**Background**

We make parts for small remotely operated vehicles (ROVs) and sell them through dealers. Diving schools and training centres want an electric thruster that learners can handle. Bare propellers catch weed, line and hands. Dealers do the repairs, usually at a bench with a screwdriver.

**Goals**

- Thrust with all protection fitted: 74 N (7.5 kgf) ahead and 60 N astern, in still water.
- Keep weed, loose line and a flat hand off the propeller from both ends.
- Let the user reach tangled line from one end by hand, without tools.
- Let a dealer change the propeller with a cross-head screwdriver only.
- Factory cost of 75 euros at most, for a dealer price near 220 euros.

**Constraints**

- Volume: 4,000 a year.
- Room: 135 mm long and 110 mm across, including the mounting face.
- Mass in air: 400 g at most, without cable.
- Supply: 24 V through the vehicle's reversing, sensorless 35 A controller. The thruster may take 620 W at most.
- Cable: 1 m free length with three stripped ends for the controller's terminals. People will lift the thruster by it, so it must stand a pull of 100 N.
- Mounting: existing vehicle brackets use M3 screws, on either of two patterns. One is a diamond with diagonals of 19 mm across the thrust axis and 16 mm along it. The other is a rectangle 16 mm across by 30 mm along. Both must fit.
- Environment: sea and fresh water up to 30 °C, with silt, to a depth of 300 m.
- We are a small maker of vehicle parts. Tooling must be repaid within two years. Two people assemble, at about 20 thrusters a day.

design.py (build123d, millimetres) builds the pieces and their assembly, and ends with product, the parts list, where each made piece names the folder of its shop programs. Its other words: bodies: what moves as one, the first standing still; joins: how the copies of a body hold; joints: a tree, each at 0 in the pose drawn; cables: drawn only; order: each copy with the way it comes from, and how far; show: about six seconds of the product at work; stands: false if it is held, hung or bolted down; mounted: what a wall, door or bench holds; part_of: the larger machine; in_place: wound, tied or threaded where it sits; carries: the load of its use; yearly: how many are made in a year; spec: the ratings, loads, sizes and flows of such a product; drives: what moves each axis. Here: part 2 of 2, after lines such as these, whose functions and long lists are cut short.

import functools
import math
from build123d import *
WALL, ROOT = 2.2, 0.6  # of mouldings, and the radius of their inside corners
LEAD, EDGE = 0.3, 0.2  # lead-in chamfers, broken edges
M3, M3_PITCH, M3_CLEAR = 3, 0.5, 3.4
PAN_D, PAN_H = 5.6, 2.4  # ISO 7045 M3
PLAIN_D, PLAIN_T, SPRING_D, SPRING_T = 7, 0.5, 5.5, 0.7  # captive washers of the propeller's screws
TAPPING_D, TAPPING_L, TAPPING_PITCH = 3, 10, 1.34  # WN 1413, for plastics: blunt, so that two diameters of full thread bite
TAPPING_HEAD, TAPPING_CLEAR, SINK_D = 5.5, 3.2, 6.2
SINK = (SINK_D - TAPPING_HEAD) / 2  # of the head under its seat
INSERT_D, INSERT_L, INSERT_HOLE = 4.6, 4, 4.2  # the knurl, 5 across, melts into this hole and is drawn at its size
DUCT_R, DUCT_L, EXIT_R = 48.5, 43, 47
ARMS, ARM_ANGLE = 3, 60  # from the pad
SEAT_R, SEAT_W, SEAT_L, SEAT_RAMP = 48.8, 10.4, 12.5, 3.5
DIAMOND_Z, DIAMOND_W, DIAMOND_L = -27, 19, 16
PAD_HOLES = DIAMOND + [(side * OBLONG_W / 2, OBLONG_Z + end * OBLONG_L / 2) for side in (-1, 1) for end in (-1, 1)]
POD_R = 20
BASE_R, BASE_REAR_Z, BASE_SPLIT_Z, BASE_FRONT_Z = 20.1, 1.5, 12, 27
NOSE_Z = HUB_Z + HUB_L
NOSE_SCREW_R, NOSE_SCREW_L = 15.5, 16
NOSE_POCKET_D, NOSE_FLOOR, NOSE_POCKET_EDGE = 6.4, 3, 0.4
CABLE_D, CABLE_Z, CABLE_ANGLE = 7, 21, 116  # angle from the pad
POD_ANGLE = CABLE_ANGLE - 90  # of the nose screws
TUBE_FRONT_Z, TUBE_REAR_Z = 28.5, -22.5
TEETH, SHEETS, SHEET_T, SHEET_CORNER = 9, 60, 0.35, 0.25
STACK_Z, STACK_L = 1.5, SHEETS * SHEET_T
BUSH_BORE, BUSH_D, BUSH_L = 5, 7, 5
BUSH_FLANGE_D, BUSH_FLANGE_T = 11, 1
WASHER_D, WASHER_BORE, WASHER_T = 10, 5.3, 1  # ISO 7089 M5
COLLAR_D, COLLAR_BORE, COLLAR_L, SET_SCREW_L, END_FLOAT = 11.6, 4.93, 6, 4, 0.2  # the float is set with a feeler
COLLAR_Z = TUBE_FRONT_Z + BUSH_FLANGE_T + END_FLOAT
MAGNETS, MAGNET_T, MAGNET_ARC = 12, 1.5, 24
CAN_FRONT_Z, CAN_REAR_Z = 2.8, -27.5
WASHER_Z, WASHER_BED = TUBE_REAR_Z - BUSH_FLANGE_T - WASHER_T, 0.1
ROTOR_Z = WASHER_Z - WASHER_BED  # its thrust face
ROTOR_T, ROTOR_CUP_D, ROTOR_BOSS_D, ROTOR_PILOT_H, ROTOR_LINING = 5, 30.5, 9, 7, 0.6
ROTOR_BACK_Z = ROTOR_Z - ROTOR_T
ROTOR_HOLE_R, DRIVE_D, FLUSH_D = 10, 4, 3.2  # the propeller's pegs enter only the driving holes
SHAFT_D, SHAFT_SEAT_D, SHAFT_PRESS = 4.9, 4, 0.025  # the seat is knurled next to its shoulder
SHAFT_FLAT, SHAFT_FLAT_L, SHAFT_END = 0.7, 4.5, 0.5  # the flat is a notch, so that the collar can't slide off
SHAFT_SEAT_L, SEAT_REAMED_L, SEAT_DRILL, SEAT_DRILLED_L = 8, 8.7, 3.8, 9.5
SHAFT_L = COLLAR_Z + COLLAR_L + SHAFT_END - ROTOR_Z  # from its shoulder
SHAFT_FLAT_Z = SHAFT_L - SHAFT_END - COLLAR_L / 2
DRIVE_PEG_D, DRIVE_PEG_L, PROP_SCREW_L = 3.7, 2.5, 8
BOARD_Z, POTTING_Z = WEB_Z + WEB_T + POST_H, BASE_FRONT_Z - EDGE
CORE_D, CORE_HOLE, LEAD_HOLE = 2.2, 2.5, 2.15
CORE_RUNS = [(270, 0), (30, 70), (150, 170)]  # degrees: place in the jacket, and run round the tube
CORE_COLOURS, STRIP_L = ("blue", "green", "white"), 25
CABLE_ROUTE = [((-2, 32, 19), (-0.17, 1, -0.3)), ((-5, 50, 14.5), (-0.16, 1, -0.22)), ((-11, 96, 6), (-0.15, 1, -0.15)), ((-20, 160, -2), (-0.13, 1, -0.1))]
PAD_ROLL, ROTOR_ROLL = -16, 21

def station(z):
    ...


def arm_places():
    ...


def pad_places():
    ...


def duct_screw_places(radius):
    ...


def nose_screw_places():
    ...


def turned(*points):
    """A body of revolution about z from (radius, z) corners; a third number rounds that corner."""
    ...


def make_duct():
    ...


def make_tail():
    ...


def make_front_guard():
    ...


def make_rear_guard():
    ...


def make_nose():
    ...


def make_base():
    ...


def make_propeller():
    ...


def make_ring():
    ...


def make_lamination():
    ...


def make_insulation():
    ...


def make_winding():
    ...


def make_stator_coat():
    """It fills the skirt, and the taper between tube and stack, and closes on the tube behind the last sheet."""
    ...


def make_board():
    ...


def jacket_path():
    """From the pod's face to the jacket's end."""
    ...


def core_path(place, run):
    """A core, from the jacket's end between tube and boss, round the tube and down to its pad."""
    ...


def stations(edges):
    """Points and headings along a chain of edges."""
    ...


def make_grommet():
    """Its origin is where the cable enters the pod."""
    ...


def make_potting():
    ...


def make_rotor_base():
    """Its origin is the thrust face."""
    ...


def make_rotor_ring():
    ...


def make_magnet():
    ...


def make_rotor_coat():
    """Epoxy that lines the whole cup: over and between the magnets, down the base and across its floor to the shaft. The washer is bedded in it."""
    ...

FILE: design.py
@functools.cache
def make_shaft():
    """Its origin is the shoulder."""
    r, seat = SHAFT_D / 2, (SHAFT_SEAT_D + SHAFT_PRESS) / 2
    with BuildPart() as shaft:
        add(turned((0, -SHAFT_SEAT_L), (seat - LEAD, -SHAFT_SEAT_L), (seat, 2 * LEAD - SHAFT_SEAT_L), (seat, 0), (r, 0), (r, SHAFT_L - LEAD), (r - LEAD, SHAFT_L), (0, SHAFT_L)))
        with Locations((r - SHAFT_FLAT, 0, SHAFT_FLAT_Z)):
            Box(r, SHAFT_D, SHAFT_FLAT_L, align=(Align.MIN, Align.CENTER, Align.CENTER), mode=Mode.SUBTRACT)
    return shaft.part


@functools.cache
def make_collar():
    with BuildPart() as collar:
        with BuildSketch():
            Circle(COLLAR_D / 2)
            Circle(COLLAR_BORE / 2, mode=Mode.SUBTRACT)
        extrude(amount=COLLAR_L)
        chamfer(collar.edges().filter_by(GeomType.CIRCLE), LEAD)
        with Locations(Plane((COLLAR_D / 2, 0, COLLAR_L / 2), z_dir=(1, 0, 0))):
            Hole(M3 / 2, COLLAR_D / 2)
    return collar.part


def make_bush():
    """Its origin is under the flange."""
    bore, r, end = BUSH_BORE / 2, BUSH_D / 2, BUSH_FLANGE_T - BUSH_L
    with BuildPart() as bush:
        add(turned((bore, end), (r - LEAD, end), (r, end + LEAD), (r, 0), (BUSH_FLANGE_D / 2, 0), (BUSH_FLANGE_D / 2, BUSH_FLANGE_T), (bore + LEAD, BUSH_FLANGE_T), (bore, BUSH_FLANGE_T - LEAD)))
    return bush.part


def make_washer():
    with BuildPart() as washer:
        add(turned((WASHER_BORE / 2, 0), (WASHER_D / 2, 0), (WASHER_D / 2, WASHER_T), (WASHER_BORE / 2, WASHER_T)))
    return washer.part


def make_insert():
    with BuildPart() as insert:
        add(turned((M3 / 2, -INSERT_L), (INSERT_D / 2 - LEAD, -INSERT_L), (INSERT_D / 2, LEAD - INSERT_L), (INSERT_D / 2, 0), (M3 / 2 + LEAD, 0), (M3 / 2, -LEAD)))
    return insert.part


def cross_recess(top, size=3.2, blade=0.7, depth=1.8):
    with BuildPart(mode=Mode.PRIVATE) as cross:
        with BuildSketch(station(top)):
            Rectangle(size, blade)
            Rectangle(blade, size)
        extrude(amount=-depth)
        add(turned((0, top), (size / 2, top), (blade / 2 + LEAD, top - depth), (0, top - depth)), mode=Mode.INTERSECT)
    return cross.part


def make_duct_screw():
    r, head = TAPPING_D / 2, TAPPING_HEAD / 2
    with BuildPart() as screw:
        add(turned((0, 0), (head, 0), (r, r - head), (r, 2 * LEAD - TAPPING_L), (r - LEAD, -TAPPING_L), (0, -TAPPING_L)))
        add(cross_recess(0), mode=Mode.SUBTRACT)
    return screw.part


def make_pan_screw(length):
    with BuildPart() as screw:
        Cylinder(PAN_D / 2, PAN_H, align=(Align.CENTER, Align.CENTER, Align.MIN))
        fillet(screw.edges().sort_by(Axis.Z)[-1], PAN_H / 2)
        add(turned((0, 0), (M3 / 2, 0), (M3 / 2, LEAD - length), (M3 / 2 - LEAD, -length), (0, -length)))
        add(cross_recess(PAN_H), mode=Mode.SUBTRACT)
    return screw.part


def make_propeller_screw():
    """Its origin is under the plain washer."""
    stack = PLAIN_T + SPRING_T
    with BuildPart() as screw:
        with Locations((0, 0, stack)):
            add(make_pan_screw(PROP_SCREW_L))
        add(turned((0, 0), (PLAIN_D / 2, 0), (PLAIN_D / 2, PLAIN_T), (SPRING_D / 2, PLAIN_T), (SPRING_D / 2, stack), (0, stack)))
    return screw.part


def make_set_screw(key=1.5):
    with BuildPart() as screw:
        add(turned((0, 0), (M3 / 2, 0), (M3 / 2, LEAD - SET_SCREW_L), (M3 / 2 - LEAD, -SET_SCREW_L), (0, -SET_SCREW_L)))
        with BuildSketch():
            RegularPolygon(key / 2, 6, major_radius=False)
        extrude(amount=-key, mode=Mode.SUBTRACT)
    return screw.part


# Frames in the product: the duct lies on the floor, the nose toward -y
AXIS = Location((0, 0, DUCT_R), (90, 0, 0))
DUCT = AXIS * Rot(Z=PAD_ROLL)
POD = DUCT * Rot(Z=POD_ANGLE)
ROTOR = AXIS * Rot(Z=ROTOR_ROLL)
FLIP = Rot(X=180)
RADIAL = Rot(Y=90)

if __name__ == "__main__":
    insert, bush, duct_screw = make_insert(), make_bush(), make_duct_screw()
    nose_screw, prop_screw = make_pan_screw(NOSE_SCREW_L), make_propeller_screw()
    assembly = Compound(children=[
        DUCT * make_duct(),  # Duct-1
        DUCT * make_tail(),  # Tail-1
        *[DUCT * place * insert for place in pad_places()],  # Insert
        *[POD * place * Pos(Z=BASE_FRONT_Z) * insert for place in nose_screw_places()],  # Insert
        DUCT * make_base(),  # Base-1
        *[DUCT * place * duct_screw for place in duct_screw_places(SEAT_R - SINK)],  # Duct screw
        *[POD * Pos(Z=STACK_Z - k * SHEET_T) * make_lamination() for k in range(1, SHEETS + 1)],  # Stator lamination
        POD * make_insulation(),  # Stator insulation-1
        POD * make_winding(),  # Stator winding-1
        POD * make_stator_coat(),  # Stator epoxy-1
        POD * Pos(Z=BOARD_Z) * make_board(),  # Splice board-1
        POD * Pos(0, POD_R, CABLE_Z) * make_grommet(),  # Cable grommet-1
        POD * make_potting(),  # Potting-1
        POD * Pos(Z=TUBE_FRONT_Z) * bush,  # Bush-1
        POD * Pos(Z=TUBE_REAR_Z) * FLIP * bush,  # Bush-2
        ROTOR * Pos(Z=ROTOR_Z) * make_rotor_base(),  # Rotor base-1
        ROTOR * Pos(Z=ROTOR_Z) * make_shaft(),  # Shaft-1
        ROTOR * Pos(Z=CAN_REAR_Z) * make_rotor_ring(),  # Rotor ring-1
        *[ROTOR * place * Pos(Z=STACK_Z - STACK_L) * make_magnet() for place in PolarLocations(0, MAGNETS)],  # Magnet
        ROTOR * make_rotor_coat(),  # Rotor epoxy-1
        ROTOR * Pos(Z=WASHER_Z) * make_washer(),  # Thrust washer-1
        ROTOR * Pos(Z=COLLAR_Z) * make_collar(),  # Shaft collar-1
        ROTOR * Pos(SHAFT_D / 2 - SHAFT_FLAT + SET_SCREW_L, 0, COLLAR_Z + COLLAR_L / 2) * RADIAL * make_set_screw(),  # Set screw-1
        ROTOR * make_propeller(),  # Propeller-1
        *[ROTOR * place * Pos(Z=ROTOR_BACK_Z - WALL) * FLIP * prop_screw for place in PolarLocations(ROTOR_HOLE_R, 2)],  # Propeller screw
        POD * Pos(Z=BASE_FRONT_Z) * make_ring(),  # Red ring-1
        POD * make_front_guard(),  # Front guard-1
        POD * Pos(Z=NOSE_Z) * make_nose(),  # Nose-1
        *[POD * place * Pos(Z=NOSE_Z + NOSE_FLOOR) * nose_screw for place in nose_screw_places()],  # Nose screw
        DUCT * make_rear_guard(),  # Rear guard-1
    ])


def at(frame, *point):
    return [round(v, 2) for v in (frame * Pos(*point)).position]


def way(frame, *direction):
    return [round(v, 4) for v in (Location((0, 0, 0), frame.orientation) * Pos(*direction)).position]


def route(points):
    return [["housing", at(POD, *point), way(POD, *Vector(direction).normalized())] for point, direction in points]


def free_end(side):
    """A stripped core at the cable's far end, for the controller's terminal."""
    end, onward = Vector(CABLE_ROUTE[-1][0]), Vector(CABLE_ROUTE[-1][1]).normalized()
    across = Vector(side, 0, 0)
    return [(end + across * CORE_D, onward), (end + onward * STRIP_L + across * CABLE_D, onward + across / 3)]


def copies(name, last, first=1):
    return [f"{name}-{k}" for k in range(first, last + 1)]


def moulded(folder, material="PC-ABS", finish="glossy black plastic"):
    return {"folder": folder, "material": material, "finish": finish}


THRUST = 74  # newtons, 7.5 kgf
RESIN = "alumina-filled epoxy casting resin, class F, 1.2 W/m K, vacuum-cast"
FRONT, REAR = way(AXIS, 0, 0, 1), way(AXIS, 0, 0, -1)
sheets, magnets = copies("Stator lamination", SHEETS), copies("Magnet", MAGNETS)
pad_inserts, base_inserts = copies("Insert", len(PAD_HOLES)), copies("Insert", len(PAD_HOLES) + 2, len(PAD_HOLES) + 1)

product = {
    "name": "Ducted ROV thruster with guards",
    "yearly": 4000,
    "pieces": {
        "Duct": moulded("duct"),
        "Tail": moulded("tail"),
        "Base": moulded("base", "PBT-GF30"),
        "Cable grommet": moulded("cable_grommet", "TPU", "black rubber"),
        "Front guard": moulded("front_guard", "PBT-GF30", "black plastic"),
        "Rear guard": moulded("rear_guard", "PBT-GF30", "black plastic"),
        "Nose": moulded("nose"),
        "Propeller": moulded("propeller"),
        "Red ring": {"folder": "red_ring", "material": "aluminium 6061-T6", "finish": "#c8202c anodised aluminium"},
        "Rotor base": {"folder": "rotor_base", "material": "aluminium 6061-T6", "finish": "black anodised aluminium",
                       "threads": [{"male": False, "d": M3, "pitch": M3_PITCH, "from": [x, 0, 0], "to": [x, 0, -ROTOR_T]} for x in (-ROTOR_HOLE_R, ROTOR_HOLE_R)]},
        "Rotor ring": {"folder": "rotor_ring", "material": "stainless steel 430", "finish": "dark grey paint"},  # an epoxy e-coat
        "Shaft": {"folder": "shaft", "material": "stainless steel 316", "finish": "stainless steel"},
        "Shaft collar": {"folder": "shaft_collar", "material": "stainless steel 316", "finish": "stainless steel"},
        "Stator lamination": {"folder": "stator_lamination", "material": "electrical steel M270-35A", "finish": "steel"},
        "Splice board": {"folder": "splice_board", "material": "FR4", "finish": "green plastic"},
        "Stator insulation": {"bought": "epoxy resin in powder form, class F, melted on the hot stack", "material": "epoxy", "finish": "#2f6fb0 plastic", "grams": 1},
        "Stator winding": {"bought": "enamelled copper wire 0.71 mm, class H: three-phase motor winding 24 V 620 W, 9 x 12 turns in star", "material": "copper", "finish": "copper", "grams": 23},
        "Stator epoxy": {"bought": RESIN + " in a sleeve", "material": "epoxy", "finish": "#1f5c46 plastic", "grams": 10},
        "Rotor epoxy": {"bought": RESIN + " round a plug", "material": "epoxy", "finish": "#1f5c46 plastic", "grams": 3},
        "Potting": {"bought": RESIN + " in the pod", "material": "epoxy", "finish": "#1f5c46 plastic", "grams": 21},
        "Magnet": {"bought": "NdFeB N42SH arc magnet 6.7 x 1.5 x 21, epoxy-coated", "material": "neodymium", "finish": "grey paint", "grams": 1.6},
        "Bush": {"bought": "flanged plain bearing 5 x 7 x 5, flange 11 x 1, PPS composite for use under water", "material": "PPS-GF40", "finish": "#c9b98a plastic", "grams": 0.25},  # filled with solid lubricant
        "Insert": {"bought": "knurled heat-set insert M3 x 4, 5 mm outside, stainless steel 316", "material": "stainless steel 316", "finish": "stainless steel", "grams": 0.3,
                   "threads": [{"male": False, "d": M3, "pitch": M3_PITCH, "from": [0, 0, 0], "to": [0, 0, -INSERT_L]}]},
        "Duct screw": {"bought": "countersunk cross-head thread-forming screw for plastics WN 1413 3 x 10, A4", "material": "stainless steel 316", "finish": "stainless steel", "grams": 0.5,
                       "threads": [{"male": True, "d": TAPPING_D, "pitch": -TAPPING_PITCH, "from": [0, 0, (TAPPING_D - TAPPING_HEAD) / 2], "to": [0, 0, -TAPPING_L]}]},
        "Nose screw": {"bought": f"ISO7045 M3x{NOSE_SCREW_L}", "material": "stainless steel 316", "finish": "stainless steel"},  # with a nylon locking patch
        "Propeller screw": {"bought": f"cross-head pan screw M3 x {PROP_SCREW_L} with captive spring and plain washers and a nylon sealing patch, A4", "material": "stainless steel 316", "finish": "stainless steel", "grams": 1.1,
                            "threads": [{"male": True, "d": M3, "pitch": M3_PITCH, "from": [0, 0, 0], "to": [0, 0, PLAIN_T + SPRING_T - PROP_SCREW_L]}]},
        "Set screw": {"bought": f"ISO4026 M3x{SET_SCREW_L}", "material": "stainless steel 316", "finish": "stainless steel"},  # with a nylon locking patch
        "Thrust washer": {"bought": "ISO7089 M5", "material": "stainless steel 316", "finish": "stainless steel"},
    },
    "bodies": {
        "housing": ["Duct-1", "Base-1"],
        "rotor": ["Rotor base-1", "Shaft-1", "Rotor ring-1", *magnets, "Rotor epoxy-1", "Thrust washer-1", "Shaft collar-1", "Set screw-1", "Propeller-1", *copies("Propeller screw", 2)],
    },
    "joins": [
        ["Tail-1", "Duct-1", "weld"],  # solvent-welded in the skin's taper, like a pipe in its socket
        ["Rear guard-1", "Tail-1", "snap"],
        *[[name, "Duct-1", "press"] for name in pad_inserts],  # melted in
        *[[name, "Base-1", "press"] for name in base_inserts],  # melted in
        *[[name, "Base-1", "press"] for name in copies("Bush", 2)],
        *[[a, b, "glue"] for a, b in zip(sheets, ["Base-1", *sheets])],  # a bonded stack, keyed and glued on the tube over its whole length
        ["Stator insulation-1", sheets[0], "glue"],  # fused on the whole stack
        ["Stator winding-1", "Stator insulation-1", "tie"],
        ["Stator epoxy-1", "Stator winding-1", "glue"],
        ["Stator epoxy-1", "Base-1", "glue"],
        ["Splice board-1", "Stator winding-1", "solder"],
        ["Potting-1", "Base-1", "glue"],
        ["Potting-1", "Splice board-1", "glue"],
        ["Shaft-1", "Rotor base-1", "press"],  # wet with epoxy, which fills the knurl
        ["Rotor ring-1", "Rotor base-1", "glue"],
        *[[name, "Rotor ring-1", "glue"] for name in magnets],
        ["Rotor epoxy-1", "Rotor ring-1", "glue"],
        ["Rotor epoxy-1", "Rotor base-1", "glue"],
        ["Thrust washer-1", "Rotor epoxy-1", "glue"],
    ],
    "joints": [{"name": "propeller", "type": "hinge", "on": "housing", "moves": "rotor", "at": at(AXIS, 0, 0, 0), "axis": FRONT}],
    "drives": [{"joint": "propeller", "by": ["Stator winding-1", "Rotor ring-1"], "rated": 0.7, "peak": 0.9, "speed": 4600 * 6}],
    # Supply: 12 to 24 V from the vehicle through its fuse, main switch and reversing 35 A sensorless controller; 20 A at full thrust.
    # Motor: phases U, V, W by the three 2 mm2 (14 AWG) cores of the cable to J1 to J3 of the splice board, and from J4 to J6 by the leads of the winding.
    # Cable and board bear the controller's 35 A: each core then carries 29 A rms, and the cable sheds 23 W a metre into the water, 15 K over it.
    # There is no brake, encoder or sensor; the controller stops the motor when its signal is lost.
    # The cable's jacket is polyurethane, roughened and primed where the potting seals it.
    "cables": [
        {"d": CABLE_D, "finish": "black rubber", "through": route([*[(point, -heading) for point, heading in reversed(stations([jacket_path()]))], *CABLE_ROUTE])},
        *[{"d": CORE_D, "finish": f"{colour} plastic", "through": route(stations(core_path(*core)))} for core, colour in zip(CORE_RUNS, CORE_COLOURS)],
        *[{"d": CORE_D, "finish": f"{colour} plastic", "through": route(free_end(side))} for side, colour in zip((0, -1, 1), CORE_COLOURS)],
    ],
    "order": [
        {"put": ["Base-1"]},
        {"put": base_inserts, "from": FRONT, "travel": 10},
        {"group": "stator", "steps": [
            {"put": sheets[:1]},
            *[{"put": [name], "from": REAR, "travel": 5} for name in sheets[1:]],
            {"put": ["Stator insulation-1"], "in_place": "poured"},  # the hot stack is dipped in the powder
            {"put": ["Stator winding-1"], "in_place": "wound"}]},
        {"put": ["@stator"], "from": REAR, "travel": 45},
        {"put": ["Splice board-1"], "from": FRONT, "travel": 30},
        {"put": ["Cable grommet-1"], "from": FRONT, "travel": 20},  # with its cable, once the cores are soldered
        # One pour under vacuum, nose end up, fills stator and pod. The stator stands in a silicone-lined sleeve, which centres on the rear bush seat and seals in the skirt.
        {"put": ["Stator epoxy-1"], "in_place": "poured"},
        {"put": ["Potting-1"], "in_place": "poured"},
        {"put": ["Bush-1"], "from": FRONT, "travel": 10},
        {"put": ["Bush-2"], "from": REAR, "travel": 10},
        {"group": "rotor", "steps": [
            {"put": ["Rotor base-1"]},
            {"put": ["Shaft-1"], "from": FRONT, "travel": 20},
            {"put": ["Rotor ring-1"], "from": FRONT, "travel": 70},
            *[{"put": [name], "from": FRONT, "travel": 60} for name in magnets],
            {"put": ["Thrust washer-1"], "from": FRONT, "travel": 65},
            {"put": ["Rotor epoxy-1"], "in_place": "poured"}]},
        {"put": ["@rotor"], "from": REAR, "travel": 65},
        {"put": ["Shaft collar-1"], "from": FRONT, "travel": 12},
        {"put": ["Set screw-1"], "from": way(ROTOR, 1, 0, 0), "travel": 20},
        {"put": ["Propeller-1"], "from": REAR, "travel": 40},
        {"put": copies("Propeller screw", 2), "from": REAR, "travel": 12},
        {"group": "duct", "steps": [
            {"put": ["Duct-1"]},
            {"put": pad_inserts, "from": way(DUCT, 1, 0, 0), "travel": 10},
            {"put": ["Tail-1"], "from": REAR, "travel": 20}]},
        {"put": ["@duct"], "from": REAR, "travel": 45},
        *[{"put": [name], "from": way(DUCT * place, 1, 0, 0), "travel": 15} for name, place in zip(copies("Duct screw", ARMS), arm_places())],
        {"put": ["Red ring-1"], "from": FRONT, "travel": 15},
        {"put": ["Front guard-1"], "from": FRONT, "travel": 45},  # with the cable threaded between two spokes
        {"put": ["Nose-1"], "from": FRONT, "travel": 10},
        {"put": copies("Nose screw", 2), "from": FRONT, "travel": 40},
        {"put": ["Rear guard-1"], "from": REAR, "travel": 35},
    ],
    "show": [{"move": {"propeller": 1800}, "seconds": 3.5, "steady": True}, {"move": {"propeller": 720}, "seconds": 2.5, "steady": True}],
    "stands": False,
    "mounted": ["Duct-1"],
    "part_of": "remotely operated underwater vehicle",
    "carries": [{"on": ["Propeller-1"], "newtons": THRUST, "way": FRONT}],
    "spec": {
        "grams": 344,
        "volts": 24,
        "watts": 620,  # the most that it may take; 480 at full thrust
        "mates": [[pad_inserts[0], "M3"], ["Duct-1", f"holes {DIAMOND_W}"]],
        "loads": [{"on": "Propeller-1", "newtons": 0.82 * THRUST, "way": REAR}, {"joint": "propeller", "newton_metres": 0.9}],
        "flows": [{"of": "sea water", "bar": 0.3, "in": at(DUCT, 30, 0, -3), "out": at(DUCT, -30, 0, -40)}],
    },
}
